Subject: Small FPV multirotor for our hire fleet

Hello,

We rent camera gear to film crews and flying schools, and we want a small FPV multirotor, flown by radio through video goggles. We would take 150 a year. Hirers fly them hard and often badly, sometimes near actors. If one motor, propeller or battery pack fails, the craft must still be able to hold height and land.

Ready to fly, it has to fit a case bay of 260 x 240 mm, 160 mm high, and weigh no more than 850 g with batteries. It must also carry a strapped-on action camera of 150 g. We want thrust of at least three times its own weight, and four minutes' hover, or three with the action camera. Each arm should take 10 N of lift at its motor end. The nose and the arm ends should take a level push of 20 N, as from a branch. It should survive a tilted drop of 100 mm onto one foot. It flies only in dry weather, up to 35 °C.

It must use the types that the rest of our fleet uses:
- 6S packs, 22.2 V, 650 mAh, 25.5 x 65 x 36.5 mm, with XT60 plugs, charged one by one.
- A camera 20 mm wide with two M2 threads a side, 6 mm apart. It must tilt from level to 30° up.
- A 15 W video transmitter, 30.5 x 32.5 x 14.5 mm, with M1.6 threads on a 25.5 mm square. Its side USB-C socket must take a plug (12.35 x 6.5 mm) with the craft closed.

A damaged motor must come off with hand tools, without dismantling the frame.

We can pay €1,200 each, without packs, goggles or radio. The maker is a small model-aircraft workshop. It cannot cut carbon-fibre laminate, and it prints only hard plastics.

Regards,
Fleet manager

The designer's answer:

## What has to keep flying

With the action camera the craft weighs about 920 g, or 9 N, so each corner must lift 2.26 N. It must still do so after any single motor, propeller or pack has failed. That rule, together with the 260 x 240 mm bay, settles the layout.

| Layout | Size at the brief's limits | Verdict |
|---|---|---|
| Four large rotors | 115 mm discs fit a 240 mm length; 41,500 mm² of disc | Most efficient, but one dead motor brings it down |
| Eight rotors in a flat ring | 66 mm discs fit a 240 mm length; 27,400 mm² of disc | Eight arms to make, and two discs where the nose must carry the camera |
| Eight rotors in four coaxial pairs | 84 mm discs, 231 mm across; 22,200 mm² seen from above | Chosen; the lower rotors lose thrust in the wake |

Both rotors of a pair turn the same way, and the two diagonals balance each other. If one rotor stops, its partner takes over lift and torque at that corner, and the craft still steers as a quadcopter. Counter-rotating pairs would waste less swirl, but a failure would leave a torque for the other corners to cancel.

## Thrust, current and losing half the power

The motor is a bought 1506 outrunner of 2,700 rpm/V, driving a 3.3 inch propeller directly. It gives 60 / (2π × 2,700) = 3.5 mN m/A.

- At 40,000 rpm the estimate is 3.9 N from an upper rotor and 3 N from a lower one, at 12 A. In all, 4 × 6.9 = 27.6 N.
- 12 A gives 42 mN m. The motor is rated at 30 and peaks at 53, so full throttle is for bursts.
- Hover needs about 21,000 rpm: 27.6 × (21/40)² = 7.6 N.

Each pack feeds one four-channel speed controller. The left pack drives the upper motors and the right pack the lower ones. At the peak a pack gives 4 × 15 = 60 A, which is the XT60's rating, and the cells allow 0.65 × 100 = 65 A. A short would draw far more: at an estimated 80 mΩ a pack, 22.2 / 0.08 = 280 A. Each speed controller therefore has a 60 A fuse beside its plus supply pad. It carries the bursts, and 40 A throughout a landing on one pack, but cuts a short; if it blows, the other pack still lands the craft.

With one pack dead, four rotors still give at least 12 N against 9 N. They then draw about 12 × 2.26/3 = 9 A each, just over the 8.5 A rating, so this is for landing only. If guards and taller pads bring the loaded craft to 1,000 g, it takes 9.8 N and 9.8 A each. Either pack keeps the flight controller and the video alive through a diode.

## Two motors on one arm

Back-to-back motors hide each other's screws, so a one-piece arm could not take the second motor. The arm therefore parts at the motors. The upper arm is 6 mm thick at the root and 4 mm at the motor. A short 2 mm lower arm lies in the rebate. Each motor is screwed to its own arm from the parting face, and two M2.5 screws join the halves. In flight the lower rotor presses its arm against the upper one, so 2 mm is enough.

Under 10 N of lift, ignoring the lower arm, the worst section of the upper arm is at the recessed inner screw: 10 × 23.6 / 21 mm³ = 11 MPa. Phenolic laminate bears about 100 MPa in bending.

A 20 N sideways push at the tip gives 20 × 80.8 / 121 mm³ = 13.4 MPa at the outer pin's hole. Two spring pins, 12 mm apart, hold the arm's angle. The harder-worked one sees 20 × 92.8 / 12 = 155 N, or 52 MPa on the 2 mm deck; the laminate bears about 150 MPa in compression along its layers.

A brace ties front and rear arm on each side. It is strong as a tie, but buckles at about 27 N in compression, so arm and pins are sized to take the push alone.

## A sandwich body with the packs below

Deck and lower plate clamp the arm roots between them, 6 mm apart. The packs could ride on top, but that is where the action camera goes. They hang below instead, in a cage 46 mm high, whose four posts hang on screws that pass down through the arms. The packs' weight thus goes straight into the arms. The packs stand side by side with 4.9 mm between them, and the balance leads tuck into that gap.

The cage also lifts the lower propellers, whose shaft ends stay 29 mm above the ground. The gap from a lower disc to the nearest post is 11 mm.

Above the deck, a 26 mm bay holds the three boards on silicone grommets and the video transmitter over an air window. The studs end 2 mm under the top plate.

## Camera and aerials

The camera turns on its upper pair of M2 screws. The lower pair runs in slots that end at 0 and 35°. One lower screw at 100 N of clamp holds 100 × 0.2 × 6 = 120 N mm; an 8 g camera needs under 5. The antenna holders grip two bay posts just behind the room for the USB-C plug.

## Making 150 a year for the price

A moulded frame would need a tool of perhaps €8,000, or €53 a craft in the first year, and every crash-driven change would cost again. Flat plates need no tool. Aluminium plates would add about 115 g and use up the mass limit, and the maker cannot cut carbon.

| Pieces | Material | Process | What it asks of the shape |
|---|---|---|---|
| Plates, arms, braces | phenolic laminate | drilled and routed | flat, with rounded inner corners |
| Posts | aluminium 6061-T6 | turned, tapped, anodised red | round, threads from the ends |
| Camera cradle, nose block, aerial holders, feet | PA12 | sintered from powder, dyed; post bores drilled | free shapes, no supports |
| Speed and flight controllers | FR4 | multilayer boards, reflowed | 20 mm hole square |
| Grip pads | rubber CR | knife-cut | flat |

Motors, propellers, camera, video set, aerials, receiver, fuses, connectors and fasteners are bought.

## Wiring

Three 24 AWG wires run from each motor along its arm, above for the upper motor and taped below for the lower. A 14 AWG pair joins each XT60 to its speed controller. Signal leads are plugged; phase and supply wires are soldered.

## Assembly and repair

1. Nuts, pins, studs, nose block, tray, transmitter and posts go on the deck.
2. Each arm is built with both motors and pressed onto its pins.
3. The lower plate clamps the arms; cage posts and braces follow.
4. The boards are stacked, each speed controller soldered before the next board goes on.
5. Cradle, camera and aerials follow, then the top plate, floor, feet, packs and propellers.

Two screws let a lower motor down on its wires and bare the screws of both motors.

## Check against the brief

| Target | Verdict |
|---|---|
| 260 x 240 x 160 mm | Met without guards and taller pads: 231 x 209 x 140 mm, over propellers, nose and antennas; both must keep within the room left |
| 850 g | 770 g estimated, without taller pads and guards, which have 80 g between them; to be weighed |
| 150 g payload | Thrust 3.1 times the loaded weight, or 2.8 times at 1,000 g, estimated; to be tested |
| Thrust three times weight | 27.6 / 7.55 = 3.7, or 27.6 / 8.3 = 3.3 at 850 g, estimated; to be tested with guards on |
| Hover 4 min, 3 with camera | 80% of 0.65 Ah at an estimated 6.2 A gives 5 min; about 3.8 at 8.2 A. At 850 and 1,000 g the current rises to some 7.2 and 9.2 A, which leaves 4.3 and 3.4 min before any loss from the guards or to a larger charge kept for landing; to be tested |
| One motor, propeller or pack lost | Enough lift on paper, but the 20% left in a pack at the end of a flight, 0.13 Ah, lasts only 12 s at 40 A. The charge to keep for landing, which comes off the hover time, and how long a motor bears 9.8 A have to be worked out; then to be flown |
| 10 N an arm | Met: arm 11 MPa, deck about 20 MPa |
| 20 N level push | Met: arm 13.4 MPa, pin holes 52 MPa, or 19 and 72 MPa at the rim of a guard 56 mm from the motor's axis; pushed at the camera, 21 mm up, the deck's waist sees at most 420 / 14.2 = 30 MPa |
| 100 mm tilted drop | Missed. Stopping 0.76 J in 5 mm takes about 150 N, and the lobe of a 2 mm floor would bear at most 75 N at its hole. The floor is therefore 4 mm thick, which gives 75 × (4/2)² = 300 N for some 15 g more. But at 1,000 g it is 0.98 J, and a springy stop peaks at twice its mean force: 2 × 0.98 / 0.005 = 392 N. Taller, softer rubber pads must give 10 mm, which keeps the peak to 2 × 0.98 / 0.01 = 196 N. That takes some 20 mm of rubber, which on the foot's 10 mm seat would fold under a slanting blow, while a wider pad moves the blow outward and loads the floor more. Pad and foot have to be worked out together, and a drop test must settle it |
| Dry, up to 35 °C | Open boards suit dry air; controller and transmitter heat to be tested |
| Stock packs, charged singly | Met: each has its own plug and slides out |
| Camera tilt 0 to 30° | Met: 0 to 35° |
| USB-C with the craft closed | Met as drawn, with little to spare: the antenna holder stays only some 0.35 mm behind the plug, so the fit must be tried on printed holders |
| Motor off without dismantling | Met if the new wires are joined on the arm: two screws part the arm and four free the motor; see below |
| €1,200 | Not costed: parts and hours have to be priced before release. Routed sheet, no moulds, one motor type and standard screws serve it |

Weak spots, not all of which I can accept:
- A hard landing can break the floor. It is a flat plate on four screws, so it is the piece to keep in stock.
- A new motor's wires must be soldered. They have to be joined on the arm, because the boards come off only after the top plate, which would mean dismantling the frame.
- At full throttle a speed controller loses an estimated 28 W and relies on flight air. It must not run flat out on the bench. When a board gets hot, at a limit to be found by test, the flight controller cuts the climb but leaves the thrust that holds height, which after a failure takes up to 9.8 A a motor.
- There is only one flight controller, and the 14 AWG pair between each XT60 and the fuse on its board is unprotected. The pair stays an open hazard: its fuse must move to the socket.
- Flying near actors is missed: they must keep their distance, and hirers will not always see to that. Each pair needs a printed guard, within the 14 mm that the bay leaves on either side. A plain hoop will not do: 5 mm square, with its rim 56 mm from the motor's axis and its strut a quarter turn away, it bends some 27 mm under the 20 N push, and the blades are 9 mm off. Struts that hold it clear of both discs within the mass left have to be worked out; what it costs in lift and hover time has to be tested.

The model below still has the low pads and the fuses on the boards, and lacks guards. No craft goes out on hire until all three are settled, and the heat limit and the charge to keep for landing are found.

design.py (build123d, millimetres) builds the pieces and their assembly, and ends with product, the parts list, where each made piece names the folder of its shop programs. Its other words: bodies: what moves as one, the first standing still; joins: how the copies of a body hold; joints: a tree, each at 0 in the pose drawn; holds_by: the pair that keeps a setting, or hand, or load; stops: copies that meet at the end of a range; cables: drawn only; order: each copy with the way it comes from, and how far; show: about six seconds of the product at work; in_place: wound, tied or threaded where it sits; yearly: how many are made in a year; spec: the ratings, loads, sizes and flows of such a product; drives: what moves each axis; tools: tool points with their payload; balances: it walks, flies, swims or balances. Part 1 of 2:

FILE: design.py
"""Coaxial eight-motor FPV multirotor. The nose points to -y; the craft's left is +x."""
import math

from build123d import *


ON_FLOOR = (Align.CENTER, Align.CENTER, Align.MIN)
SIDES = (1, -1)

# ---- Standard holes
M16_CLEAR, M2_CLEAR, M25_CLEAR = 1.8, 2.2, 2.7
M2_SUNK, M2_WASHER = 0.15, 0.3
M2_SINK = 4.5 + 2 * M2_SUNK  # ISO 10642 M2 head, below the face so that the two arms close
PRESS_NUT_HOLE = 4.2  # M2.5 press nut

# ---- Levels
PLATE = 2
LOWER_ARM, UPPER_ARM = 2, 4  # at the motors, where the short lower arm lies in a rebate of the upper one
CAGE_POST, BAY_POST = 46, 26
FLOOR_Z, FLOOR = 6, 4  # the battery floor is thicker than the other plates, for hard landings
LOWER_Z = FLOOR_Z + FLOOR + CAGE_POST
ARM_Z = LOWER_Z + PLATE
SPLIT_Z = ARM_Z + LOWER_ARM
DECK_Z = SPLIT_Z + UPPER_ARM
BAY_Z = DECK_Z + PLATE
TOP_Z = BAY_Z + BAY_POST
TAIL_Z = ARM_Z + PLATE
TAIL_POST = TOP_Z - TAIL_Z

# ---- Arms: x runs outward from the motor's axis, +y toward the brace
MOTOR_X, MOTOR_Y, ARM_ANGLE = 73.5, 62, 43
ARM_COS, ARM_SIN = math.cos(math.radians(ARM_ANGLE)), math.sin(math.radians(ARM_ANGLE))
TIP_BOLT, MID_BOLT, CAGE_BOLT, ROOT_BOLT = 13.3, -23.6, -55.5, -67.5
REBATE_AT, REBATE_PLAY = -29.5, 0.2  # the shoulder that the lower arm lies against
ROOT_PINS, PIN_D, PIN_L = (-61.5, -73.5), 1.5, 8  # spring pins ISO 8752, which place and clock each arm on the deck
BRACE_SETBACK = 16
BRACE_BOLT = (-BRACE_SETBACK * ARM_SIN, BRACE_SETBACK * ARM_COS)
RECESS_D, RECESS_DEPTH = 5.6, 2
MOTOR_PCD, SHAFT_RELIEF = 12, 4.5  # motor base: four M2 on a 12 mm circle
ARM_SHANK = [(-77.5, 5.5, 5), (-29, 5.5, 15), (MID_BOLT, 6.6, 8)]  # outlines are corners (x, y, radius)
ARM_STUB = [(REBATE_AT + REBATE_PLAY, 5.5, 0.5), ARM_SHANK[-1]]
ARM_NECK = [(-16.5, 4.8, 6), (-7, 11.4, 5), (-0.5, 8.2, 5)]
ARM_LUG = [(-17.5, 5.4, 3), (-14.8, 9, 3), (-16, 15.4, 3.8), (-8.3, 17, 3.8), (-4.6, 11, 5), (0, 8.2, 4)]
ARM_LUG_SEAT = [(-16.5, 4.8, 4), (-9.5, 5.6, 5), (-3.5, 9.2, 3), (0, 8.2, 3)]
ARM_TIP = [(5.8, 11.4, 4), (10, 7.4, 6), (19.3, 4.6, 4.5)]
BRACE_Y = MOTOR_Y - BRACE_SETBACK
BRACE = [(2.5, 36, 20), (4.4, 43, 8), (4.4, BRACE_Y + 4.4, 4.3)]


def along_arm(u, v=0):
    """Where a point of the rear left arm lies in plan; v counts toward the brace."""
    return MOTOR_X + u * ARM_COS + v * ARM_SIN, MOTOR_Y + u * ARM_SIN - v * ARM_COS


CAGE_X, CAGE_Y = along_arm(CAGE_BOLT)
ROOT_X, ROOT_Y = along_arm(ROOT_BOLT)

# ---- Posts
POST_D, POST_CHAMFER, POST_THREAD, POST_PILOT = 4.5, 0.3, 7, 8.5
POST_GROOVE_D, POST_GROOVE_AT, POST_GROOVE_W = 3.7, 5, 2
POST_KNURL_AT, POST_KNURL_L, POST_KNURL_DEPTH = 7.5, 4, 0.15
SLEEVE_BORE, SLEEVE_R = 4.45, 3.5  # drilled after printing
NOSE_POST, MID_POST, REAR_POST = (14.9, -74), (21.3, 25.3), (12.3, 75.8)

# ---- Plates: the left half of each outline, from nose to tail
TOP_PLATE = [(7, -75.6, 20), (14, -77.6, 4), (18.8, -76.8, 3), (16.6, -69, 12), (15.7, -60, 22), (17.5, -52.5, 15), (23.3, -44.5, 6),
             (22.3, -38.8, 5), (19.9, -35, 2), (26, -28.5, 5), (25.4, -22.5, 6), (22.6, -17, 12), (22.2, 0, 14), (27.7, 8.5, 9),
             (26.3, 19, 30), (25.8, 27, 6), (17.3, 33.5, 9), (14.3, 66, 25), (16.5, 76.5, 3), (13.5, 80, 3), (7, 77.8, 15)]
TOP_SHIELDS = [(-68.6, 11.6, 5.2), (-49.8, 12, 5.2), (0.2, 11.6, 4.8), (21, 9.2, 4.2), (37.4, 12.2, 5.2), (63.8, 9.8, 4)]  # tip, length, half width
TOP_LEAF = [(13.2, -7, 0.8), (17.6, 3, 4), (13.6, 14.5, 0.8), (10.2, 6, 6), (10.6, -1, 6)]
TOP_HOLES = [(16.5, -41.3, 3.6), (16.3, -9.5, M2_CLEAR), (22.7, 11.3, 3.6), (12.5, 25.5, M2_CLEAR), (9.4, 37.7, 7.5), (7.6, 57, 8)]
EAR = [(39.3, 30.5, 5), (40.8, 22, 5), (33.5, 15.3, 20)]
DECK = [(7.5, -104.5, 5), (10.3, -102.6, 4), (17.9, -102.4, 3), (18.3, -82, 20), (20.2, -76.5, 8), (19.2, -71, 15), (19, -58, 40), (17.4, -39.5, 9),
        (23, -32, 9), *[(x, -y, r) for x, y, r in EAR], (26.3, -9, 12), (26.3, 9, 12), *EAR[::-1], (30, 32.3, 15), (14, 32.3, 6), (9, 16.3, 5)]
DECK_WINDOW = (-44, 14, 16)  # y, width, length
LOWER_PLATE = [(9, -26.5, 8), (16, -33.8, 9), (30, -31.5, 20), *[(x, -y, r) for x, y, r in EAR], (24.5, -7.5, 12), (24.5, 7.5, 12), *EAR[::-1],
               (21.5, 33, 8), (19.5, 45, 20), (20.5, 57, 10), (15.6, 66, 10), (16.5, 79.8, 3.5), (9, 80, 5), (5, 78, 5)]
LOWER_WINDOW = (-7, 11, 22)
ACCESS_D = 4.5  # a driver reaches the deck's screws through the lower plate
TRAY = [(16, -69.5, 3), (18.2, -57.5, 6), (15.4, -50, 10), (17.2, -38, 20), (17, -27, 3), (12.5, -24.5, 2), (7, -29, 4)]
TRAY_SPARE_Y = -62
DOUBLER = [(8, 72, 4), (11, 69.5, 3), (16.2, 69.5, 2), (16.5, 79.8, 3.5), (9, 80, 5), (5, 78, 5)]
FOOT_LOBE = [(9.8, -10.5, 6), (3.1, -28, 2.5)]  # about the cage post
FLOOR_END = [(5, 34.4, 25), (16, 31.8, 15), (CAGE_X - 10.6, CAGE_Y + 8, 1.5), (CAGE_X - FOOT_LOBE[1][0], CAGE_Y - FOOT_LOBE[1][1], FOOT_LOBE[1][2]),
             *[(CAGE_X + x, CAGE_Y - y, r) for x, y, r in FOOT_LOBE[::-1]], (41.5, 15, 25), (44.6, 4, 12)]
FLOOR_WINDOW = (15, 14, 12, 18)  # x, y, width, length
STRAP_Y, STRAP_SLOT = 11.2, (16.5, 3.2)
LOBE_HOLE_AT, LOBE_HOLE = 11.5, 3

# ---- Motor, from its mounting face
BELL_D, RING_WALL, RING_Z, RIM_Z, SPOKE_Z, SEAT_Z, SEAT_D = 19.7, 1.3, 3.2, 10.5, 11.6, 16.4, 8.6
SPOKES = 6
BASE_D, BASE_H, BASE_ARM, TUBE_D, TUBE_H = 16.4, 2.6, 4.4, 7, 11
STATOR_D, STATOR_Z, STATOR_H, TEETH, TOOTH_W, YOKE = 15, 4.2, 6, 9, 1.8, 1.1
AIR_GAP, MAGNETS, COIL_CROWN = 0.15, 12, 0.7
SHAFT_D, STUD_D, STUD_H = 3, 5, 12.2
BEARING_D, BEARING_H, BEARING_Z = 6, 2.5, (1.2, 8.9)  # MR63ZZ
CLIP_GROOVE, CLIP_D, CLIP_H = 2.3, 4.4, 0.6

# ---- Propeller, 3.3 inches: radius, then y and z of the leading and of the trailing edge, and the blade's thickness
HUB_H, HUB_BORE, BLADES = 6, 5.05, 3  # on an M5 shaft
BLADE = [(3, 1.7, 5, -2.2, 0.9, 2.4), (6.5, 1.9, 5.7, -3.6, 0.7, 1.9), (10.5, 2.4, 6.6, -4.7, 0.6, 1.4), (15.5, 3, 7, -4.9, 1, 1),
         (22, 3.2, 6.8, -4, 2, 0.8), (29, 2.7, 6, -3.2, 2.8, 0.65), (35, 1.7, 5.1, -3, 3.1, 0.5), (39, 0.5, 4.3, -3, 3.2, 0.35),
         (41, -0.8, 3.9, -3, 3.3, 0.25), (42, -1.9, 3.6, -2.9, 3.3, 0.15)]
AEROFOIL = [(0.02, 0.39), (0.1, 0.78), (0.3, 1), (0.55, 0.82), (0.8, 0.44), (1, 0.15)]  # along the chord, and the share of the thickness there
BLADE_CAMBER, ROOT_FILLET = 0.05, 0.4
NUT_FLATS, NUT_HEX, NUT_H = 8, 3.7, 5  # DIN 985 M5

# ---- Camera and its cradle
CAMERA_Y, CAMERA_Z, CAMERA_TILT, TILT_MOST = -87.7, 86.1, 23, 35
CAMERA_W, CAMERA_H, CAMERA_BACK, CAMERA_FRONT, HOOD_FRONT, CAMERA_PITCH, LENS_D = 20, 19.5, 9, 5, 10, 6, 12.4
CAMERA_SEAT_X, CAMERA_THREAD = 14, 2.5
CAMERA_LOOP = (-69, 82.5, 5.3)  # y, z and radius of the loop of slack in the camera's lead
CAMERA_DISH = [(0, 2.2), (1, 2.5), (2, 3.2), (3, 4.6), (4.2, 7.4)]  # height over the seat, and radius
CRADLE_H = BAY_POST - 0.3  # the top plate seats on the posts
CHEEK = [(0, -101.8, 17.8), (2.5, -101.8, 17.8), (5.5, -101.7, 16.7), (9, -101, 16.4), (12, -98.2, 16), (15, -96.4, 15.8),  # height, front, outside
         (18.5, -95.8, 15.8), (21.5, -93.6, 15.9), (23.5, -89.4, 16.3), (25, -83.6, 17.2), (CRADLE_H, -78.6, 18.2)]
CHIN = [(0, -103.7, 6), (3.5, -103.6, 6.3), (6.5, -103.3, 7.2), (9, -102.4, 9), (11, -101.9, 10.2), (13.5, -101.2, 9.6)]  # x, front, height
CHIN_BACK = -97.5
CHEEK_PANEL = [(-97.6, 3.2, 0.8), (-91, 5.2, 12), (-82.5, 5.2, 8), (-73, 1.8, 0.5), (-73, 24, 1), (-85, 23, 6), (-91.6, 20, 5), (-94.4, 14, 10)]  # y, height
PANEL_FRONT, PANEL_SLANT, PANEL_WALL = (14.7, -96), 10, 0.9  # the sunk side of a cheek: x and y of its floor, its angle in plan, and its sloping wall
CHEEK_RIB, CHEEK_BOSS = (3.4, 4.4), (14, 1, 4)  # inside a cheek: a rib's width and height; the camera's seat, its height, and how far under the pivot
BLOCK_W, BLOCK_L, BLOCK_H, BLOCK_Y, BLOCK_SCREW_X = 30, 9.5, 7.6, -83.7, 4.5

# ---- Video unit and its antennas
VIDEO_W, VIDEO_L, VIDEO_H, VIDEO_Y, VIDEO_PITCH, VIDEO_SPACER, VIDEO_THREAD = 30.5, 32.5, 14.5, -43.8, 25.5, 3, 4
VIDEO_Z = BAY_Z + PLATE + VIDEO_SPACER
VIDEO_USB, VIDEO_SOCKET_Y, VIDEO_COAX = (7.4, 2.3), 12, (6.5, 11)  # about the unit's middle
COAX_STUD, COAX_PLUG, COAX_TAIL, COAX_Z = (1.7, 1.2), (2.3, 2.2), 3, 1.5  # U.FL: diameter and height; its lead's crimp
ANTENNA_AT, ANTENNA_BACK, ANTENNA_OUT = (36.3, -22, 88.4), 22.5, 20  # where the stem leaves its holder, and how it leans
STEM_D, STEM_IN, STEM_OUT, HEAD_D, HEAD_H = 4.4, 10, 41, 14, 15.2
HOLDER_R, SOCKET_R, SOCKET_L, COAX_HOLE = 4.2, 5, 8, 3.5
BARB, BARB_RAMP, BARB_LAND = 0.3, 1, 0.4  # rings that bite into the antennas' soft sheaths
# Height, how far the wall draws in, and y of the socket's end, which stays behind the room of a USB Type-C plug (12.35 x 6.5) in the video unit
HOLDER_LEVELS = [(72.4, 0.9, -23.7), (72.8, 0.35, -23.7), (73.8, 0, -23.7), (81, 0, -24.2), (TOP_Z + 1, 0, -20.4)]

# ---- Tail aerials
DIPOLE_AT, DIPOLE_BACK, DIPOLE_OUT = (21.9, 76, 71.4), 22, 11
DIPOLE_HALF, DIPOLE_WIRE, DIPOLE_HUB, DIPOLE_CAP = 27.5, 1.1, 5.6, (4, 7.2)
TAIL_SLEEVE_H, TAIL_BAR_H, TAIL_WING_H, TAIL_WEB = 24, 7, 18, 3
NECK_TIE, SLOT_TIE = (9.1, 1, 9), (-5.2, 0.4, 5)  # a tie's seat: along the dipole, across it, and its width
TIE_SEAT_BACK, TIE_SLOT = 4, (1.8, 3.2)
TIE_W, TIE_T, TIE_HEAD = 2.5, 1, (5, 3.6, 4.7)  # cable ties

# ---- Feet, about the cage post
TOE_Y, PAD_D, PAD_H, FOOT_TAB, FOOT_PLAY = -25.6, 10, 3, 2, 0.25
FOOT_PLAN = [(11.4, -9.4, 1), (10.9, -14, 8), (4.9, -31.4, 4.8)]
FOOT_LEVELS = [(2.2, 0.7, 3.6), (2.7, 0.35, 2.4), (3.7, 0.1, 1.2), (5.5, 0, 0.3), (7.8, 0, 0), (10.3, 0, 0), (12.3, 0, 0)]  # z, and how far toe and heel draw in
FOOT_SIDE = [(-33, 1.8), (-8, 3.8), (-8, 12.9), (-33, 11)]  # y, z: sole and top both rise toward the heel
FOOT_MOUTH, TAB_W, SLEEVE_D = 20.7, 8, 4  # where the floor's lobe goes in

# ---- Boards, on a 20 x 20 M2 pattern
STACK_Y, STACK_PITCH, BOARD, BOARD_HOLE = -7, 20, 1.6, 3
GROMMET_D, GROMMET_H, STACK_NUT, STACK_SCREW = 4.4, 6.3, 1.6, 26  # the lock nuts squeeze each grommet from 6.6
GROMMET_Z = [BAY_Z + STACK_NUT + k * GROMMET_H for k in range(3)]
BOARD_Z = [z + (GROMMET_H - BOARD) / 2 for z in GROMMET_Z]
ESC = [(16, -17.5, 1), (16.6, -15.3, 1), (19.5, -13, 1), (19.5, 14.5, 1.5), (16.5, 17.5, 1.5), (9, 17.5, 1), (9, 23.5, 1), (-19.5, 23.5, 1),
       (-19.5, -13, 1), (-16.6, -15.3, 1), (-16, -17.5, 1)]
PHASE_X, PHASE_PITCH, SUPPLY_PAD, CAP_PAD = 18.1, 4.4, (5.7, 20.4), (1.75, 21.6)
PHASE_HOLE, SUPPLY_HOLE, CAP_HOLE = 1.4, 3, 0.9
FUSE, FUSE_AT = (3.1, 10.1, 3.1), (4, 12)  # in the plus supply, on top of each speed controller
FC = [(15, -15, 2), (15, 15, 2), (7.5, 15, 1), (5, 19, 1), (-19.5, 19, 1), (-19.5, -11, 1.5), (-15, -15, 1.5)]
# The middles of the signal sockets. All lie on top of their boards; the eight-way ones face the tail, the others the right side.
ESC_SOCKET, FC_SOCKETS, FC_VIDEO, FC_RECEIVER = (-13.4, 20.3), [(-13.4, 15.8), (-1.4, 15.8)], (-16.3, -4.5), (-16.3, 5.5)
SH_PITCH, SH_HEIGHT, SH_BACK, SH_MOUTH, SH_DEPTH, SH_PLUG = 1, 2.9, 1.7, -2.6, 3.3, 5  # JST SH, side entry

# ---- Supply
PACK_VOLTS, FULL_VOLTS, VIDEO_VOLTS, PEAK_AMPS = 22.2, 25.2, 16, 15  # a pack, nominal and charged; the video unit's rail; one motor
PACK_W, PACK_L, PACK_H, PACK_X, PACK_EDGE, GRIP_PAD = 25.5, 65, 36.5, 15.2, 3, (22, 56, 1)
PACK_Z = FLOOR_Z + FLOOR + GRIP_PAD[2]
STRAP_W, STRAP_T = 10, 0.8
BALANCE_PLUG, BALANCE_LEAD, BALANCE_Z = (4.1, 7.7, 18), (1.2, 8.4), 9.2  # JST XH, seven ways; its flat lead; off the pack's middle
BALANCE_LOOP, BALANCE_TUCK = 3.5, 30  # the lead turns about this radius, and runs so far into the gap between the packs
XT60_Y, XT60_PITCH, XT60_BODY, XT60_FLANGE, XT60_SCREWS = 56, 7.2, (17, 8.4, 10.2), (31, 5), 24  # XT60, flanged
SECOND_XT60_Y = 43  # the right pack's socket hangs under the tail plate
XT60_NOSE, XT60_CUP, XT60_GRIP, PLUG_GRIP = (13.6, 6), (4.2, 6), (15.6, 8, 13.7), 0.02
CAP_D, CAP_L, CAP_LEG, CAP_REACH = 8, 16, 0.6, 2.6  # its legs' diameter, and their length from the can to the board's holes
RECEIVER, RECEIVER_Y, RECEIVER_COAX = (19, 13, 4), 30, (6, 4)
PHASE_WIRE, TAPE_AT, TAPE_W, TAPE_L, TAPE_T = 1.1, -38, 6, 10.6, 0.3  # tape under each arm


def both_sides(half):
    """A whole outline from its left half."""
    return [*half, *[(-x, y, r) for x, y, r in half[::-1]]]


def flipped(corners):
    """The same corners on the other side of the x axis, in running order."""
    return [(x, -y, r) for x, y, r in corners[::-1]]


def outline(corners):
    """A face bounded by straights and arcs, from corners (x, y, radius)."""
    turn = sum(a[0] * b[1] - b[0] * a[1] for a, b in zip(corners, corners[1:] + corners[:1]))
    corners = corners if turn > 0 else corners[::-1]
    with BuildSketch() as sketch:
        with BuildLine():
            arcs = []
            for before, (x, y, r), after in zip(corners[-1:] + corners, corners, corners[1:] + corners[:1]):
                corner = Vector(x, y)
                back, on = (Vector(*before[:2]) - corner).normalized(), (Vector(*after[:2]) - corner).normalized()
                reach = r / math.tan(math.acos(back.dot(on)) / 2)
                arcs.append(TangentArc(corner + back * reach, corner + on * reach, tangent=-back))
            for arc, following in zip(arcs, arcs[1:] + arcs[:1]):
                Line(arc @ 1, following @ 0)
        make_face()
    return sketch.sketch


def pair(x, y):
    return [(x, y), (-x, y)]


def four(x, y, about=0):
    return [*pair(x, about - y), *pair(x, about + y)]


def leaning(at, back, out):
    """A place whose z leans back (toward +y) and out (toward +x)."""
    return Pos(*at) * Rot(0, out, 0) * Rot(-back, 0, 0)


STACK_HOLES = four(STACK_PITCH / 2, STACK_PITCH / 2, STACK_Y)
VIDEO_HOLES = four(VIDEO_PITCH / 2, VIDEO_PITCH / 2, VIDEO_Y)
PIN_HOLES = [at for u in ROOT_PINS for at in four(*along_arm(u))]
BAY_POSTS = [*pair(*NOSE_POST), *four(*MID_POST)]
ANTENNA = leaning(ANTENNA_AT, ANTENNA_BACK, ANTENNA_OUT)
DIPOLE = leaning(DIPOLE_AT, DIPOLE_BACK, DIPOLE_OUT)
VIDEO_SOCKET = Pos(0, VIDEO_SOCKET_Y, VIDEO_H + SH_MOUTH) * Rot(0, 0, 180) * Rot(-90, 0, 0)



def make_top_plate():
    shields = [outline(both_sides([(w * 0.85, tip + length * 0.45, 8), (w * 1.05, tip + length - 0.6, 1.2), (w * 0.35, tip + length, 6)]) + [(0, tip - 0.4, 1)])
               for tip, length, w in TOP_SHIELDS]
    leaves = [outline([(side * x, y, r) for x, y, r in TOP_LEAF]) for side in SIDES]
    blank = outline(both_sides(TOP_PLATE))
    with BuildPart() as plate:
        with BuildSketch():
            add(blank)
            add(shields + leaves, mode=Mode.SUBTRACT)
            for x, y, d in TOP_HOLES:
                with Locations(*pair(x, y)):
                    Circle(d / 2, mode=Mode.SUBTRACT)
            with Locations(*BAY_POSTS, *pair(*REAR_POST)):
                Circle(M2_CLEAR / 2, mode=Mode.SUBTRACT)
        extrude(amount=PLATE)
    return plate.part


def make_deck():
    blank = outline(both_sides(DECK))
    with BuildPart() as deck:
        with BuildSketch():
            add(blank)
            with Locations((0, DECK_WINDOW[0])):
                RectangleRounded(*DECK_WINDOW[1:], 3, mode=Mode.SUBTRACT)
            with Locations(*PIN_HOLES):
                Circle(PIN_D / 2, mode=Mode.SUBTRACT)
            with Locations(*BAY_POSTS, *four(CAGE_X, CAGE_Y), *STACK_HOLES):
                Circle(M2_CLEAR / 2, mode=Mode.SUBTRACT)
            with Locations(*pair(BLOCK_SCREW_X, BLOCK_Y + 1.5)):
                Circle(M25_CLEAR / 2, mode=Mode.SUBTRACT)
            with Locations(*VIDEO_HOLES):
                Circle(M16_CLEAR / 2, mode=Mode.SUBTRACT)
            with Locations(*four(ROOT_X, ROOT_Y)):
                Circle(PRESS_NUT_HOLE / 2, mode=Mode.SUBTRACT)
        extrude(amount=PLATE)
    return deck.part


def make_lower_plate():
    blank = outline(both_sides(LOWER_PLATE))
    with BuildPart() as plate:
        with BuildSketch():
            add(blank)
            with Locations((0, LOWER_WINDOW[0])):
                RectangleRounded(*LOWER_WINDOW[1:], 3, mode=Mode.SUBTRACT)
            with Locations((0, XT60_Y), (0, SECOND_XT60_Y)):  # for a pack's plug, and for the second socket's body
                RectangleRounded(XT60_BODY[0] + 0.4, XT60_BODY[1] + 0.6, 1.2, mode=Mode.SUBTRACT)
            with Locations(*four(CAGE_X, CAGE_Y), *pair(*REAR_POST)):
                Circle(M2_CLEAR / 2, mode=Mode.SUBTRACT)
            with Locations(*four(ROOT_X, ROOT_Y), *pair(XT60_SCREWS / 2, XT60_Y), *pair(XT60_SCREWS / 2, SECOND_XT60_Y)):
                Circle(M25_CLEAR / 2, mode=Mode.SUBTRACT)
            with Locations(*four(*MID_POST), *STACK_HOLES):
                Circle(ACCESS_D / 2, mode=Mode.SUBTRACT)
        extrude(amount=PLATE)
    return plate.part


def make_video_tray():
    blank = outline(both_sides(TRAY))
    y, width, length = DECK_WINDOW
    with BuildPart() as tray:
        with BuildSketch():
            add(blank)
            with Locations((0, y)):  # cooling air for the video unit
                RectangleRounded(width, length, 3, mode=Mode.SUBTRACT)
            with Locations(*VIDEO_HOLES):
                Circle(M16_CLEAR / 2, mode=Mode.SUBTRACT)
            with Locations(*pair(VIDEO_PITCH / 2, TRAY_SPARE_Y)):
                Circle(M2_CLEAR / 2, mode=Mode.SUBTRACT)
        extrude(amount=PLATE)
    return tray.part


def make_tail_doubler():
    blank = outline(both_sides(DOUBLER))
    with BuildPart() as doubler:
        with BuildSketch():
            add(blank)
            with Locations(*pair(*REAR_POST)):
                Circle(M2_CLEAR / 2, mode=Mode.SUBTRACT)
        extrude(amount=PLATE)
    return doubler.part


def make_battery_floor():
    blank = outline(both_sides([(x, -y, r) for x, y, r in FLOOR_END] + FLOOR_END[::-1]))
    with BuildPart() as floor:
        with BuildSketch():
            add(blank)
            with Locations(*four(*FLOOR_WINDOW[:2])):
                RectangleRounded(*FLOOR_WINDOW[2:], 3, mode=Mode.SUBTRACT)
            with Locations(*four(CAGE_X, STRAP_Y)):
                SlotOverall(*STRAP_SLOT, rotation=90, mode=Mode.SUBTRACT)
            with Locations(*four(CAGE_X, CAGE_Y)):
                Circle(M2_CLEAR / 2, mode=Mode.SUBTRACT)
            with Locations(*four(CAGE_X, CAGE_Y + LOBE_HOLE_AT)):
                Circle(LOBE_HOLE / 2, mode=Mode.SUBTRACT)
        extrude(amount=FLOOR)
    return floor.part


def upper_arm(mirrored):
    """The arm proper, solid from its root to the rebate. Its motor's screws are sunk in the rebate's floor."""
    blank = outline(ARM_SHANK + ARM_LUG + ARM_TIP + flipped(ARM_SHANK + ARM_NECK + ARM_TIP))
    with BuildPart() as arm:
        with BuildSketch():
            add(blank)
            Circle(SHAFT_RELIEF / 2, mode=Mode.SUBTRACT)
            for u, d in ((CAGE_BOLT, M2_CLEAR), (ROOT_BOLT, M25_CLEAR), *[(u, PIN_D) for u in ROOT_PINS]):
                with Locations((u, 0)):
                    Circle(d / 2, mode=Mode.SUBTRACT)
        extrude(amount=LOWER_ARM + UPPER_ARM)
        with Locations((REBATE_AT, 0)):
            Box(60, 40, LOWER_ARM, align=(Align.MIN, Align.CENTER, Align.MIN), mode=Mode.SUBTRACT)
        with Locations(Plane.XY.offset(LOWER_ARM).reverse()):
            with PolarLocations(MOTOR_PCD / 2, 4, 45):
                CounterSinkHole(M2_CLEAR / 2, M2_SINK / 2, counter_sink_angle=90)
        with Locations(Plane.XY.offset(LOWER_ARM + UPPER_ARM)):
            with Locations((TIP_BOLT, 0), (MID_BOLT, 0), BRACE_BOLT):
                CounterBoreHole(M25_CLEAR / 2, RECESS_D / 2, RECESS_DEPTH)
        if mirrored:
            mirror(about=Plane.XZ, mode=Mode.REPLACE)
    return arm.part


def lower_arm(mirrored):
    """The lower motor's short arm. Two screws let it down, which bares the screws of both motors."""
    blank = outline(ARM_STUB + ARM_LUG_SEAT + ARM_TIP + flipped(ARM_STUB + ARM_NECK + ARM_TIP))
    with BuildPart() as arm:
        with BuildSketch():
            add(blank)
            Circle(SHAFT_RELIEF / 2, mode=Mode.SUBTRACT)
            with Locations((TIP_BOLT, 0), (MID_BOLT, 0)):
                Circle(PRESS_NUT_HOLE / 2, mode=Mode.SUBTRACT)
        extrude(amount=LOWER_ARM)
        with Locations(Plane.XY.offset(LOWER_ARM)):
            with PolarLocations(MOTOR_PCD / 2, 4, 45):
                CounterSinkHole(M2_CLEAR / 2, M2_SINK / 2, counter_sink_angle=90)
        if mirrored:
            mirror(about=Plane.XZ, mode=Mode.REPLACE)
    return arm.part


def make_upper_arm_a():
    return upper_arm(False)


def make_upper_arm_b():
    return upper_arm(True)


def make_lower_arm_a():
    return lower_arm(False)


def make_lower_arm_b():
    return lower_arm(True)


def make_brace():
    blank = outline(both_sides(flipped(BRACE) + BRACE))
    with BuildPart() as brace:
        with BuildSketch():
            add(blank)
            with Locations((0, BRACE_Y), (0, -BRACE_Y)):
                Circle(PRESS_NUT_HOLE / 2, mode=Mode.SUBTRACT)
        extrude(amount=PLATE)
    return brace.part


# ======== Posts

def post(length, grooved):
    with BuildPart() as piece:
        Cylinder(POST_D / 2, length, align=ON_FLOOR)
        chamfer(piece.edges().filter_by(GeomType.CIRCLE), POST_CHAMFER)
        for z in (POST_GROOVE_AT, length - POST_GROOVE_AT - POST_GROOVE_W) if grooved else ():
            with BuildSketch(Plane.XY.offset(z)):
                Circle(POST_D)
                Circle(POST_GROOVE_D / 2, mode=Mode.SUBTRACT)
            extrude(amount=POST_GROOVE_W, mode=Mode.SUBTRACT)
        for end in (Plane.XY.reverse(), Plane.XY.offset(length)):
            with Locations(end):
                Hole(1, POST_THREAD)  # M2
                Hole(0.8, POST_PILOT)
    return piece.part


def make_bay_post():
    return post(BAY_POST, True)


def make_tail_post():
    return post(TAIL_POST, True)


def make_cage_post():
    return post(CAGE_POST, False)


# ======== Printed pieces; the cradle and the holders are drawn where they sit on the craft

def barbed_seat(d, depth, barbs):
    """The hollow of a seat, from its mouth down: a lead-in, and a ring barb at each of the given depths."""
    r = d / 2
    rings = [corner for at in barbs for corner in ((r, BARB_RAMP - at), (r - BARB, -at), (r - BARB, -at - BARB_LAND), (r, -at - BARB_LAND))]
    return turned((0, 3), (r + 0.3, 3), (r + 0.3, 0), (r, -0.3), *rings, (r, -depth), (0, -depth))


def make_camera_cradle():
    inner, x, y = CAMERA_W / 2 + CHEEK_BOSS[1], *NOSE_POST
    cheeks = [outline([(inner - 0.3, y + SLEEVE_R, 2), (inner - 0.3, front, 1.4), (outside - 0.4, front, 2.8), (x + SLEEVE_R + 0.1, y + SLEEVE_R, 2.8)])
              for _, front, outside in CHEEK]
    chins = [(side * at, outline([(front, -2, 0.5), (CHIN_BACK, -2, 0.5), (CHIN_BACK, high, 1), (front + 1.8, high - 0.3, 1.5), (front, high - 2.2, 1.5)]))
             for side, rows in ((-1, CHIN[:0:-1]), (1, CHIN)) for at, front, high in rows]
    panel = outline(CHEEK_PANEL)
    panel_floor = Plane((PANEL_FRONT[0], PANEL_FRONT[1], BAY_Z), (0, 1, 0), (1, 0, 0)).rotated((0, 0, -PANEL_SLANT))
    with BuildPart() as cradle:
        for (high, _, _), section in zip(CHEEK, cheeks):
            with BuildSketch(Plane.XY.offset(BAY_Z + high)):
                add(section)
        loft()
        split(bisect_by=Plane.YZ.offset(inner))
        for out in (0, 4):  # the sunk side, between the front rim and the bead along the foot
            with BuildSketch(panel_floor.offset(out)):
                with Locations((-PANEL_FRONT[1], 0)):
                    add(panel)
                offset(amount=0.1 + out * PANEL_WALL)
        loft(mode=Mode.SUBTRACT)
        with BuildSketch(Plane.XZ.offset(-y)):
            Polygon((inner + 1, BAY_Z), (inner + 1, BAY_Z + CHEEK_RIB[1] + 1), (inner - CHEEK_RIB[0], BAY_Z + CHEEK_RIB[1] - CHEEK_RIB[0]), (inner - CHEEK_RIB[0], BAY_Z), align=None)
        extrude(amount=y - CHIN_BACK + 1, dir=(0, -1, 0))
        with BuildSketch(Plane.YZ.offset(CAMERA_W / 2)):
            with Locations((CAMERA_Y, CAMERA_Z - CHEEK_BOSS[2])):
                Circle(CHEEK_BOSS[0] / 2)
        extrude(amount=CHEEK_BOSS[1] + 1)
        with Locations(Plane((x, y, BAY_Z), z_dir=(0, 0, -1))):
            CounterSinkHole(SLEEVE_BORE / 2, POST_D / 2 + 0.4, BAY_POST + 1, 90)
        with BuildSketch(Plane.YZ.offset(CAMERA_W / 2 - 1)):  # the pivot, and the slot whose ends limit the tilt
            with Locations((CAMERA_Y, CAMERA_Z)):
                Circle(M2_CLEAR / 2)
                SlotArc(Edge.make_circle(CAMERA_PITCH, start_angle=270 - TILT_MOST, end_angle=270), M2_CLEAR)
        extrude(amount=10, mode=Mode.SUBTRACT)
        for out, r in CAMERA_DISH:  # a dished seat for the screws' heads
            with BuildSketch(Plane.YZ.offset(CAMERA_SEAT_X + out)):
                with Locations((CAMERA_Y, CAMERA_Z)):
                    Polygon((0, 0), Vector(0, -CAMERA_PITCH).rotate(Axis.Z, -TILT_MOST), (0, -CAMERA_PITCH), align=None)
                offset(amount=r)
        loft(mode=Mode.SUBTRACT)
        mirror(about=Plane.YZ)
        for at, section in chins:
            with BuildSketch(Plane((at, 0, BAY_Z), (0, 1, 0), (1, 0, 0))):
                add(section)
        loft()
        split(bisect_by=Plane.XY.offset(BAY_Z))
    return cradle.part


def make_nose_block():
    front = Plane.XZ.offset(BLOCK_L / 2)
    with BuildPart() as block:
        Box(BLOCK_W, BLOCK_L, BLOCK_H, align=ON_FLOOR)
        fillet(block.edges().filter_by_position(Axis.Z, 0, BLOCK_H - 1), 0.6)
        with BuildSketch(front):
            with Locations((0, BLOCK_H / 2)):
                RectangleRounded(BLOCK_W - 2.6, BLOCK_H - 2.6, 0.6)
        extrude(amount=-1.5, mode=Mode.SUBTRACT)
        with Locations(front):
            with Locations(*pair(BLOCK_W / 2 - 4.2, BLOCK_H / 2)):
                Hole(2, BLOCK_L - 2)
        with Locations(*[(x, y, BLOCK_H) for x, y in pair(BLOCK_SCREW_X, 1.5)]):
            Hole(0.85, BLOCK_H - 1.6)  # pilots for the tapping screws
    return block.part


def antenna_holder(side):
    x, y = MID_POST[0], -MID_POST[1]
    mouth, plans, seat = Plane(ANTENNA), [], barbed_seat(STEM_D, STEM_IN, (3.5, 7.5))
    for z, less, socket_y in HOLDER_LEVELS:
        centre = mouth.origin + mouth.z_dir * ((z - mouth.origin.Z) / mouth.z_dir.Z)
        reach, near, far = Vector(centre.X - x, socket_y - y), HOLDER_R - less, SOCKET_R + 0.6 - less
        plan = outline([(-near, -near, near - 0.5), (reach.length + far, -far - 0.3, far - 0.4), (reach.length + far, far + 0.3, far - 0.4), (-near, near, near - 0.5)])
        plans.append((Plane((x, y, z), reach.normalized(), (0, 0, 1)), plan))
    with BuildPart() as holder:
        for level, plan in plans:
            with BuildSketch(level):
                add(plan)
        loft(ruled=True)
        with BuildSketch(Plane.XZ):  # the saddle between sleeve and socket
            with BuildLine():
                FilletPolyline((x - 8, TOP_Z), (x + 3.8, TOP_Z), (x + 6, TOP_Z - 3.8), (x + 12, TOP_Z - 5), (x + 24, TOP_Z - 8.6), radius=2.8)
                Polyline((x + 24, TOP_Z - 8.6), (x + 24, TOP_Z + 2), (x - 8, TOP_Z + 2), (x - 8, TOP_Z))
            make_face()
        extrude(amount=40, both=True, mode=Mode.SUBTRACT)
        fillet([edge for edge in holder.edges(Select.LAST) if edge.geom_type != GeomType.LINE or abs(edge.tangent_at().Y) < 0.999], 1.2)
        with BuildPart() as socket:
            with Locations(mouth):
                Cylinder(SOCKET_R - 0.3, SOCKET_L, align=(Align.CENTER, Align.CENTER, Align.MAX))
            fillet(socket.edges().filter_by(GeomType.CIRCLE), 1.6)
        with Locations(mouth):
            add(seat, mode=Mode.SUBTRACT)
        with Locations(leaning(mouth.origin - mouth.z_dir * STEM_IN, 0, ANTENNA_OUT) * Pos(0, 0, 1)):  # the coaxial lead and its plug pass here
            Cylinder(COAX_HOLE / 2, 15, align=(Align.CENTER, Align.CENTER, Align.MAX), mode=Mode.SUBTRACT)
        with Locations(Plane((x, y, HOLDER_LEVELS[0][0]), z_dir=(0, 0, -1))):
            CounterSinkHole(SLEEVE_BORE / 2, POST_D / 2 + 0.4, 30, 90)
        if side < 0:
            mirror(about=Plane.YZ, mode=Mode.REPLACE)
    return holder.part


def make_left_antenna_holder():
    return antenna_holder(1)


def make_right_antenna_holder():
    return antenna_holder(-1)


def tie_seat(across, width):
    """The section that a cable tie is drawn round, with the dipole's wire at the origin."""
    left, right, front = across - width / 2, across + width / 2, -DIPOLE_WIRE / 2
    return outline([(left, front, 0.8), (right, front, 0.8), (right, TIE_SEAT_BACK, 0.8), (left, TIE_SEAT_BACK, 0.8)])


def make_tail_holder():
    x, y = REAR_POST
    face = Plane(DIPOLE * Rot(90, 0, 0))  # x across the clip, y along the dipole, z forward
    clip = outline([(-4.8, -11, 1.2), (6.8, -10, 2), (6.8, 12.9, 1.4), (-4.8, 12.9, 1.4)])
    seat = barbed_seat(DIPOLE_HUB, 1 + DIPOLE_HUB / 2, (2.2,))
    with BuildPart() as holder:
        with BuildSketch(face.offset(1)):
            add(clip)
        extrude(amount=-5.5)
        fillet(holder.faces().filter_by(face).edges(), 1)
        with BuildSketch(Plane.XZ.offset(-y - 3.4)):  # wing, and half of the bar between the posts
            Polygon((0, TAIL_Z), (x + 6, TAIL_Z), (x + 9, TAIL_Z + TAIL_WING_H), (x - 2, TAIL_Z + TAIL_WING_H - 1), (x - 6, TAIL_Z + TAIL_BAR_H + 1),
                    (x - 8, TAIL_Z + TAIL_BAR_H), (0, TAIL_Z + TAIL_BAR_H), align=None)
        extrude(amount=TAIL_WEB + 2)
        with BuildPart() as sleeve:
            with Locations((x, y, TAIL_Z)):
                Cylinder(SLEEVE_R + 0.3, TAIL_SLEEVE_H, align=ON_FLOOR)
            fillet(sleeve.edges().sort_by(Axis.Z)[-1], 0.7)
        split(bisect_by=Plane.XY.offset(TAIL_Z))
        with Locations(Plane((x, y, TAIL_Z), z_dir=(0, 0, -1))):
            CounterSinkHole(SLEEVE_BORE / 2, POST_D / 2 + 0.4, TAIL_POST, 90)
        with BuildSketch(face.offset(-DIPOLE_WIRE / 2 - 0.1)):  # groove for the wires
            Rectangle(DIPOLE_WIRE + 0.3, 40)
        extrude(amount=5, mode=Mode.SUBTRACT)
        with Locations(face.offset(1)):  # seat that grips the hub
            add(seat, mode=Mode.SUBTRACT)
        for (along, across, width), high in ((NECK_TIE, TIE_W + 0.2), (SLOT_TIE, TIE_SLOT[1])):  # a neck, and two slots with a channel round them
            with BuildSketch(Plane(DIPOLE).offset(along)):
                with Locations((across, TIE_SEAT_BACK / 2)):
                    Rectangle(width + 2 * TIE_SLOT[0], 16)
                add(tie_seat(across, width), mode=Mode.SUBTRACT)
            extrude(amount=high / 2, both=True, mode=Mode.SUBTRACT)
        with Locations(DIPOLE * Pos(SLOT_TIE[1], TIE_SEAT_BACK + TIE_T - 0.2, SLOT_TIE[0])):  # room for the lower tie's head
            Box(TIE_HEAD[0] + 0.6, 6, TIE_HEAD[2] + 0.6, align=(Align.CENTER, Align.MIN, Align.CENTER), mode=Mode.SUBTRACT)
        mirror(about=Plane.YZ)
    return holder.part


def make_foot():
    """About the cage post: a shoe that slides over the floor's lobe, so that the pad bears on the floor. A tab round a steel sleeve keeps it on."""
    (heel_x, heel_y, heel_r), (side_x, side_y, side_r), (toe_x, toe_y, toe_r) = FOOT_PLAN
    plans = [outline(both_sides([(heel_x - toe - heel / 4, heel_y - heel, heel_r), (side_x - toe - heel / 4, side_y - heel, side_r), (toe_x - toe * 0.7, toe_y + toe, toe_r - toe)]))
             for _, toe, heel in FOOT_LEVELS]
    root, flank, tip = (FOOT_LOBE[0][0] + 1.6, -5, 1), *[(x + FOOT_PLAY, y - FOOT_PLAY, r) for x, y, r in FOOT_LOBE]
    lobe = outline(both_sides([root, flank, tip]))
    with BuildPart() as foot:
        for (z, _, _), plan in zip(FOOT_LEVELS, plans):
            with BuildSketch(Plane.XY.offset(z)):
                add(plan)
        loft()
        with BuildSketch(Plane.YZ):
            Polygon(*FOOT_SIDE, align=None)
        extrude(amount=heel_x + 1, both=True, mode=Mode.INTERSECT)
        fillet(foot.faces().sort_by(Axis.Z)[-1].edges(), 0.6)
        with BuildSketch(Plane.XY.offset(FLOOR_Z - FOOT_TAB)):
            with Locations((0, -LOBE_HOLE_AT / 2)):
                SlotCenterToCenter(LOBE_HOLE_AT, TAB_W, rotation=90)
            Circle(SLEEVE_D / 2 + 0.1, mode=Mode.SUBTRACT)
        extrude(amount=FOOT_TAB)
        with BuildSketch(Plane.XY.offset(FLOOR_Z)):
            add(lobe)
        extrude(amount=FLOOR + FOOT_PLAY, mode=Mode.SUBTRACT)
        with BuildSketch(Plane.XY.offset(FLOOR_Z + FLOOR)):  # open above, as far as the mouth's wavy edge
            add(lobe)
            with Locations((0, -FOOT_MOUTH)):
                Rectangle(2 * heel_x, 20, align=(Align.CENTER, Align.MAX), mode=Mode.SUBTRACT)
            with Locations((0, -FOOT_MOUTH - 3)):
                Circle(4, mode=Mode.SUBTRACT)
            fillet([corner for corner in vertices() if abs(corner.Y + FOOT_MOUTH) < 0.01], 1.5)
        extrude(amount=5, mode=Mode.SUBTRACT)
        with BuildSketch():  # the pad's flat seat
            with Locations((0, TOE_Y)):
                Circle(PAD_D / 2 + 0.1)
        extrude(amount=PAD_H, mode=Mode.SUBTRACT)
    return foot.part


def make_grip_pad():
    with BuildPart() as pad:
        with BuildSketch():
            RectangleRounded(*GRIP_PAD[:2], 3)
        extrude(amount=GRIP_PAD[2])
    return pad.part


# ======== The bought propellers

def blade_points(row, hand):
    """Round one section: from the trailing edge over the blade's back to its nose, and along its underside."""
    radius, lead_y, lead_z, trail_y, trail_z, thick = row
    nose, chord = Vector(radius, hand * lead_y, lead_z), Vector(0, hand * (trail_y - lead_y), trail_z - lead_z)
    up = chord.normalized().rotate(Axis.X, -90 * hand)
    back, under = [[nose + chord * t + up * (BLADE_CAMBER * chord.length * 4 * t * (1 - t) + face * share * thick / 2) for t, share in AEROFOIL] for face in (1, -1)]
    return [*back[::-1], nose, *under]


def propeller(hand):
    sections = []
    for row in BLADE:
        points = blade_points(row, hand)
        with BuildLine() as section:
            Spline(*points)
            Line(points[-1], points[0])
        sections.append(Face(section.wire()))
    with BuildPart() as blade:
        loft(sections)
    with BuildPart() as piece:
        Cylinder(SEAT_D / 2, HUB_H, rotation=(0, 0, 180 / BLADES), align=ON_FLOOR)
        with PolarLocations(0, BLADES):
            add(blade.part)
        fillet([edge for edge in piece.edges().filter_by(GeomType.BSPLINE) if all(abs(math.hypot(at.X, at.Y) - SEAT_D / 2) < 0.1 for at in edge.positions([0, 0.5, 1]))], ROOT_FILLET)
        Hole(HUB_BORE / 2)
    return piece.part


def make_ccw_propeller():
    return propeller(1)


def make_cw_propeller():
    return propeller(-1)


# ======== Boards, bare

def board(corners, wire_holes=()):
    blank = outline(corners)
    with BuildPart() as piece:
        with BuildSketch():
            add(blank)
            with GridLocations(STACK_PITCH, STACK_PITCH, 2, 2):
                Circle(BOARD_HOLE / 2, mode=Mode.SUBTRACT)
            for x, y, d in wire_holes:
                with Locations(*pair(x, y)):
                    Circle(d / 2, mode=Mode.SUBTRACT)
        extrude(amount=BOARD)
    return piece.part


def make_speed_controller():
    return board(ESC, [(*SUPPLY_PAD, SUPPLY_HOLE), (*CAP_PAD, CAP_HOLE), *[(PHASE_X, (k + 0.5) * PHASE_PITCH, PHASE_HOLE) for k in range(-3, 3)]])


def make_flight_controller():
    return board(FC)


# ======== The bought motor, part by part; its leads leave toward -x

def turned(*profile):
    """A round piece from its half section (radius, z)."""
    with BuildPart() as piece:
        with BuildSketch(Plane.XZ):
            Polygon(*profile, align=None)
        revolve(axis=Axis.Z)
    return piece.part


def make_motor_base():
    with BuildPart() as base:
        with BuildSketch():
            SlotOverall(BASE_D, BASE_ARM, rotation=45)
            SlotOverall(BASE_D, BASE_ARM, rotation=-45)
            Circle(BASE_D / 2 - 1)
            with PolarLocations(MOTOR_PCD / 2, 4, 45):
                Circle(1, mode=Mode.SUBTRACT)  # M2
        extrude(amount=BASE_H)
        Cylinder(TUBE_D / 2 + 0.6, STATOR_Z, align=ON_FLOOR)
        Cylinder(TUBE_D / 2, TUBE_H, align=ON_FLOOR)
        Cylinder(BEARING_D / 2 - 0.5, TUBE_H, align=ON_FLOOR, mode=Mode.SUBTRACT)
        Cylinder(BEARING_D / 2, BEARING_Z[0] + BEARING_H, align=ON_FLOOR, mode=Mode.SUBTRACT)
        with Locations((0, 0, BEARING_Z[1])):
            Cylinder(BEARING_D / 2, BEARING_H, align=ON_FLOOR, mode=Mode.SUBTRACT)
    return base.part


def make_motor_stator():
    with BuildPart() as stator:
        with BuildSketch(Plane.XY.offset(STATOR_Z)):
            Circle(STATOR_D / 2)
            Circle(STATOR_D / 2 - 0.6, mode=Mode.SUBTRACT)
            with PolarLocations(STATOR_D / 2, TEETH, 180 / TEETH):
                Rectangle(2, 1, mode=Mode.SUBTRACT)
            with PolarLocations(STATOR_D / 2 - 2, TEETH):
                Rectangle(3.2, TOOTH_W)
            Circle(TUBE_D / 2 + YOKE)
            Circle(TUBE_D / 2, mode=Mode.SUBTRACT)
        extrude(amount=STATOR_H)
    return stator.part


def make_motor_winding():
    with BuildPart() as coil:
        for r, build in ((4.7, 0.7), (5.35, 0.95), (6, 0.85)):
            with BuildSketch(Plane((r, 0, STATOR_Z + STATOR_H / 2), (0, 1, 0), (1, 0, 0))):
                with Locations((0, COIL_CROWN / 2)):
                    RectangleRounded(TOOTH_W + 2 * build, STATOR_H + 2 * build + COIL_CROWN, build + 0.2)
                Rectangle(TOOTH_W, STATOR_H, mode=Mode.SUBTRACT)
            extrude(amount=0.65)
    with BuildPart() as winding:
        with PolarLocations(0, TEETH):
            add(coil.part)
        with BuildSketch(Plane.XY.offset(STATOR_Z - 0.8)):  # the links from coil to coil
            Circle(5.7)
            Circle(5.4, mode=Mode.SUBTRACT)
        extrude(amount=0.4)
    return winding.part

def make_motor_bell():
    r = BELL_D / 2
    window = outline([(3.1, 0, 1.3), (12, 5.65, 0.3), (12, -5.65, 0.3)])
    with BuildPart() as bell:
        with BuildSketch(Plane.XZ):
            with BuildLine():
                Polyline((r - 0.3, SPOKE_Z), (r, SPOKE_Z - 0.2), (r, RIM_Z + 0.15), (r - 0.15, RIM_Z), (r - 1.5, RIM_Z), (r - 1.9, SPOKE_Z + 0.8), (TUBE_D / 2, SPOKE_Z + 0.8),
                         (SHAFT_D / 2 + 0.4, BEARING_Z[1] + BEARING_H), (SHAFT_D / 2, BEARING_Z[1] + BEARING_H), (SHAFT_D / 2, SEAT_Z), (SEAT_D / 2, SEAT_Z),
                         (SEAT_D / 2, SEAT_Z - 0.8), (SEAT_D / 2 + 0.8, SEAT_Z - 0.9))
                RadiusArc((SEAT_D / 2 + 0.8, SEAT_Z - 0.9), (r - 0.3, SPOKE_Z), 4.8)
            make_face()
        revolve(axis=Axis.Z)
        with BuildSketch(Plane.XY.offset(SPOKE_Z)):
            with PolarLocations(0, SPOKES):
                add(window)
        extrude(amount=SEAT_Z, mode=Mode.SUBTRACT)
    return bell.part


def make_motor_flux_ring():
    r = BELL_D / 2
    return turned((r - RING_WALL, RING_Z), (r - 0.2, RING_Z), (r, RING_Z + 0.2), (r, RIM_Z - 0.15), (r - 0.15, RIM_Z), (r - RING_WALL, RIM_Z))


def make_motor_magnets():
    outer = BELL_D / 2 - RING_WALL
    with BuildPart() as magnets:
        with BuildSketch(Plane.XY.offset(STATOR_Z - 0.4)):
            Circle(outer)
            Circle(STATOR_D / 2 + AIR_GAP, mode=Mode.SUBTRACT)
            with PolarLocations(outer - 1.2, MAGNETS):
                Rectangle(2, 0.7, mode=Mode.SUBTRACT)  # the gaps stop at the film of glue
        extrude(amount=STATOR_H + 0.6)
    return magnets.part


def make_motor_shaft():
    r, groove, top = SHAFT_D / 2, BEARING_Z[0] - CLIP_H, SEAT_Z + STUD_H
    return turned((0, 0.1), (r, 0.1), (r, groove), (CLIP_GROOVE / 2, groove), (CLIP_GROOVE / 2, BEARING_Z[0]), (r, BEARING_Z[0]), (r, SEAT_Z),
                  (STUD_D / 2, SEAT_Z), (STUD_D / 2, top - 0.5), (STUD_D / 2 - 0.5, top), (0, top))


def make_motor_clip():
    with BuildPart() as clip:
        with BuildSketch(Plane.XY.offset(BEARING_Z[0] - CLIP_H)):
            Circle(CLIP_D / 2 - 0.2)
            Circle(CLIP_GROOVE / 2, mode=Mode.SUBTRACT)
            Rectangle(CLIP_D, 1.8, align=(Align.MIN, Align.CENTER), mode=Mode.SUBTRACT)
        extrude(amount=CLIP_H)
    return clip.part


def make_bearing_outer_ring():
    r = BEARING_D / 2
    return turned((r - 0.45, 0), (r, 0), (r, BEARING_H), (r - 0.45, BEARING_H), (r - 0.45, BEARING_H - 0.15), (2, BEARING_H - 0.15), (2, 0.15), (r - 0.45, 0.15))


def make_bearing_inner_ring():
    return turned((SHAFT_D / 2, 0), (1.95, 0), (1.95, BEARING_H), (SHAFT_D / 2, BEARING_H))


def make_propeller_nut():
    r = NUT_FLATS / 2
    crown = turned((STUD_D / 2, 0), (r, 0), (r + 0.7, 0.4), (r + 0.7, NUT_HEX - 0.4), (r - 0.1, NUT_HEX), (r - 0.1, NUT_H - 0.5), (r - 0.6, NUT_H),
                   (STUD_D / 2 + 0.4, NUT_H), (STUD_D / 2, NUT_H - 0.4))
    with BuildPart() as nut:
        with BuildSketch():
            RegularPolygon(r, 6, major_radius=False)
        extrude(amount=NUT_H)
        add(crown, mode=Mode.INTERSECT)
    return nut.part


# ======== Other bought units

def make_camera():
    """About its pivot, looking along -y."""
    axis = Plane((0, 0, -CAMERA_PITCH / 2), (1, 0, 0), (0, -1, 0))
    r = CAMERA_W / 2 - 0.1
    nose = turned((0, -CAMERA_BACK), (r + 4.5, -CAMERA_BACK), (r + 4.5, CAMERA_FRONT - 3), (r - 0.4, CAMERA_FRONT), (0, CAMERA_FRONT))  # bevels the front corners
    with BuildPart() as camera:
        with BuildSketch(axis.offset(-CAMERA_BACK)):
            RectangleRounded(CAMERA_W, CAMERA_H, 2)
        extrude(amount=CAMERA_BACK + CAMERA_FRONT)
        with Locations(axis):
            add(nose, mode=Mode.INTERSECT)
        with BuildSketch(axis.offset(CAMERA_FRONT)):
            Circle(r - 0.8)
        extrude(amount=1)
        with BuildSketch(axis.offset(CAMERA_FRONT + 1)):
            Circle(r)
        extrude(amount=HOOD_FRONT - CAMERA_FRONT - 1)
        with BuildSketch(axis.offset(HOOD_FRONT)):  # the hood's two petals
            Circle(r - 0.05)
            Circle(r - 0.85, mode=Mode.SUBTRACT)
            Rectangle(11, CAMERA_W, mode=Mode.INTERSECT)
        extrude(amount=1.2)
        for bore, depth in ((r - 0.9, 0.5), (r - 2, 1.2), (LENS_D / 2, 3)):
            with BuildSketch(axis.offset(HOOD_FRONT)):
                Circle(bore)
            extrude(amount=-depth, mode=Mode.SUBTRACT)
        with BuildSketch(axis.offset(HOOD_FRONT - 1.2)):  # the ring that keeps the lens
            Circle(LENS_D / 2 + 0.9)
            Circle(LENS_D / 2, mode=Mode.SUBTRACT)
        extrude(amount=0.7)
        for side in SIDES:
            with Locations(*[Plane((side * CAMERA_W / 2, 0, z), z_dir=(side, 0, 0)) for z in (0, -CAMERA_PITCH)]):
                Hole(1, CAMERA_THREAD + 0.5)  # M2
    return camera.part


def make_camera_lens():
    with BuildPart() as lens:
        with BuildSketch(Plane.XZ):
            with BuildLine():
                Polyline((0, 2.4), (0, 0), (LENS_D / 2, 0), (LENS_D / 2, 0.8))
                RadiusArc((0, 2.4), (LENS_D / 2, 0.8), 12.8)
            make_face()
        revolve(axis=Axis.Z)
    return lens.part


def make_video_unit():
    with BuildPart() as unit:
        with BuildSketch():
            RectangleRounded(VIDEO_W, VIDEO_L, 2.6)
        extrude(amount=VIDEO_H)
        fillet(unit.edges().filter_by(Plane.XY), 0.5)
        for side in SIDES:
            wall = Plane((side * VIDEO_W / 2, 0, 0), (0, side, 0), (side, 0, 0))
            with BuildSketch(wall):
                with Locations((0, 10)):
                    with GridLocations(2.05, 0, 10, 1):
                        SlotOverall(3.6, 0.9, rotation=side * -55)  # vents
                Polygon((-11.5, VIDEO_H + 0.5), (-9, VIDEO_H - 1.6), (9, VIDEO_H - 1.6), (11.5, VIDEO_H + 0.5), align=None)
            extrude(amount=-1.5, mode=Mode.SUBTRACT)
        with BuildSketch(Plane.YZ.offset(VIDEO_W / 2)):
            with Locations((2.5, 7.2)):
                RectangleRounded(12.4, 1.3, 0.4)  # microSD
            with Locations(VIDEO_USB):
                SlotOverall(9, 3.2)  # USB-C
        extrude(amount=-6, mode=Mode.SUBTRACT)
        with Locations(Plane.XY.offset(VIDEO_H)):
            with GridLocations(VIDEO_PITCH, VIDEO_PITCH, 2, 2):
                CounterBoreHole(0.6, 1.6, 0.6, 1.6)
            with Locations(*pair(*VIDEO_COAX)):
                Cylinder(COAX_STUD[0] / 2, COAX_STUD[1], align=ON_FLOOR)  # the antennas' sockets
        with Locations(VIDEO_SOCKET * Pos(0, SH_MOUTH)):  # for its JST SH socket, six ways
            Box(8 * SH_PITCH, SH_BACK - SH_MOUTH, SH_HEIGHT, align=(Align.CENTER, Align.MIN, Align.MIN), mode=Mode.SUBTRACT)
        with Locations(Plane.XY.reverse()):
            with GridLocations(VIDEO_PITCH, VIDEO_PITCH, 2, 2):
                Hole(0.8, VIDEO_THREAD)  # M1.6
    return unit.part


def make_video_usb_socket():
    with BuildPart() as socket:
        with BuildSketch(Plane.YZ.offset(VIDEO_W / 2 - 6)):
            with Locations(VIDEO_USB):
                SlotOverall(9, 3.2)
        extrude(amount=6.2)
        with BuildSketch(Plane.YZ.offset(VIDEO_W / 2 - 5)):
            with Locations(VIDEO_USB):
                SlotOverall(8.3, 2.5)
                Rectangle(6.6, 0.7, mode=Mode.SUBTRACT)
        extrude(amount=6, mode=Mode.SUBTRACT)
    return socket.part


def make_video_spacer():
    return turned((M16_CLEAR / 2, 0), (1.8, 0), (1.8, VIDEO_SPACER), (M16_CLEAR / 2, VIDEO_SPACER))


def make_antenna_stem():
    r = STEM_D / 2
    return turned((0, -STEM_IN), (r - 0.4, -STEM_IN), (r, 0.4 - STEM_IN), (r, STEM_OUT - 2), (0, STEM_OUT - 2))


def make_antenna_collar():
    return turned((0, STEM_OUT - 2), (STEM_D / 2 + 0.2, STEM_OUT - 2), (STEM_D / 2 + 1, STEM_OUT - 0.9), (HEAD_D / 2 - 2, STEM_OUT), (0, STEM_OUT))


def make_antenna_head():
    with BuildPart() as head:
        with Locations((0, 0, STEM_OUT)):
            Cylinder(HEAD_D / 2, HEAD_H, align=ON_FLOOR)
        fillet(head.edges().filter_by(GeomType.CIRCLE), 2)
    return head.part


def make_dipole():
    """Along z, with its lead leaving toward -y."""
    with BuildPart() as dipole:
        with Locations((0, 0, DIPOLE_HALF)):
            Cone(DIPOLE_CAP[0] / 2, DIPOLE_CAP[0] / 2 - 0.3, DIPOLE_CAP[1], align=(Align.CENTER, Align.CENTER, Align.MAX))
        fillet(dipole.edges().sort_by(Axis.Z)[-1], 1.5)
        mirror(about=Plane.XY)
        Cylinder(DIPOLE_WIRE / 2, 2 * DIPOLE_HALF - DIPOLE_CAP[1])
        with BuildPart() as hub:
            Cylinder(DIPOLE_HUB / 2, DIPOLE_HUB, rotation=(90, 0, 0))
            fillet(hub.edges().filter_by(GeomType.CIRCLE), 0.8)
            with Locations(Plane.XZ.offset(DIPOLE_HUB / 2)):
                Cone(1.3, 0.8, 3, align=ON_FLOOR)
    return dipole.part


def make_coaxial_plug():
    """U.FL, with its lead leaving toward +y."""
    with BuildPart() as plug:
        Cylinder(COAX_PLUG[0] / 2, COAX_PLUG[1], align=ON_FLOOR)
        with Locations((0, 0, COAX_Z)):
            Box(1.3, COAX_TAIL, 1.2, align=(Align.CENTER, Align.MIN, Align.CENTER))
        Cylinder(COAX_STUD[0] / 2 - PLUG_GRIP, COAX_STUD[1], align=ON_FLOOR, mode=Mode.SUBTRACT)
    return plug.part


def cable_tie(across, width):
    seat = tie_seat(across, width)
    with BuildPart() as tie:
        with BuildSketch():
            add(seat)
            offset(amount=TIE_T)
            add(seat, mode=Mode.SUBTRACT)
        extrude(amount=TIE_W / 2, both=True)
        with Locations((across, TIE_SEAT_BACK + TIE_T - 0.1)):
            Box(*TIE_HEAD, align=(Align.CENTER, Align.MIN, Align.CENTER))
    return tie.part


def xt60_section(width, depth):
    """The keyed outline of an XT60: two corners are cut off at the minus end."""
    w, d, key = width / 2, depth / 2, depth / 4
    return outline([(w, -d, 0.4), (w, d, 0.4), (key - w, d, 0.4), (-w, d - key, 0.4), (-w, key - d, 0.4), (key - w, -d, 0.4)])
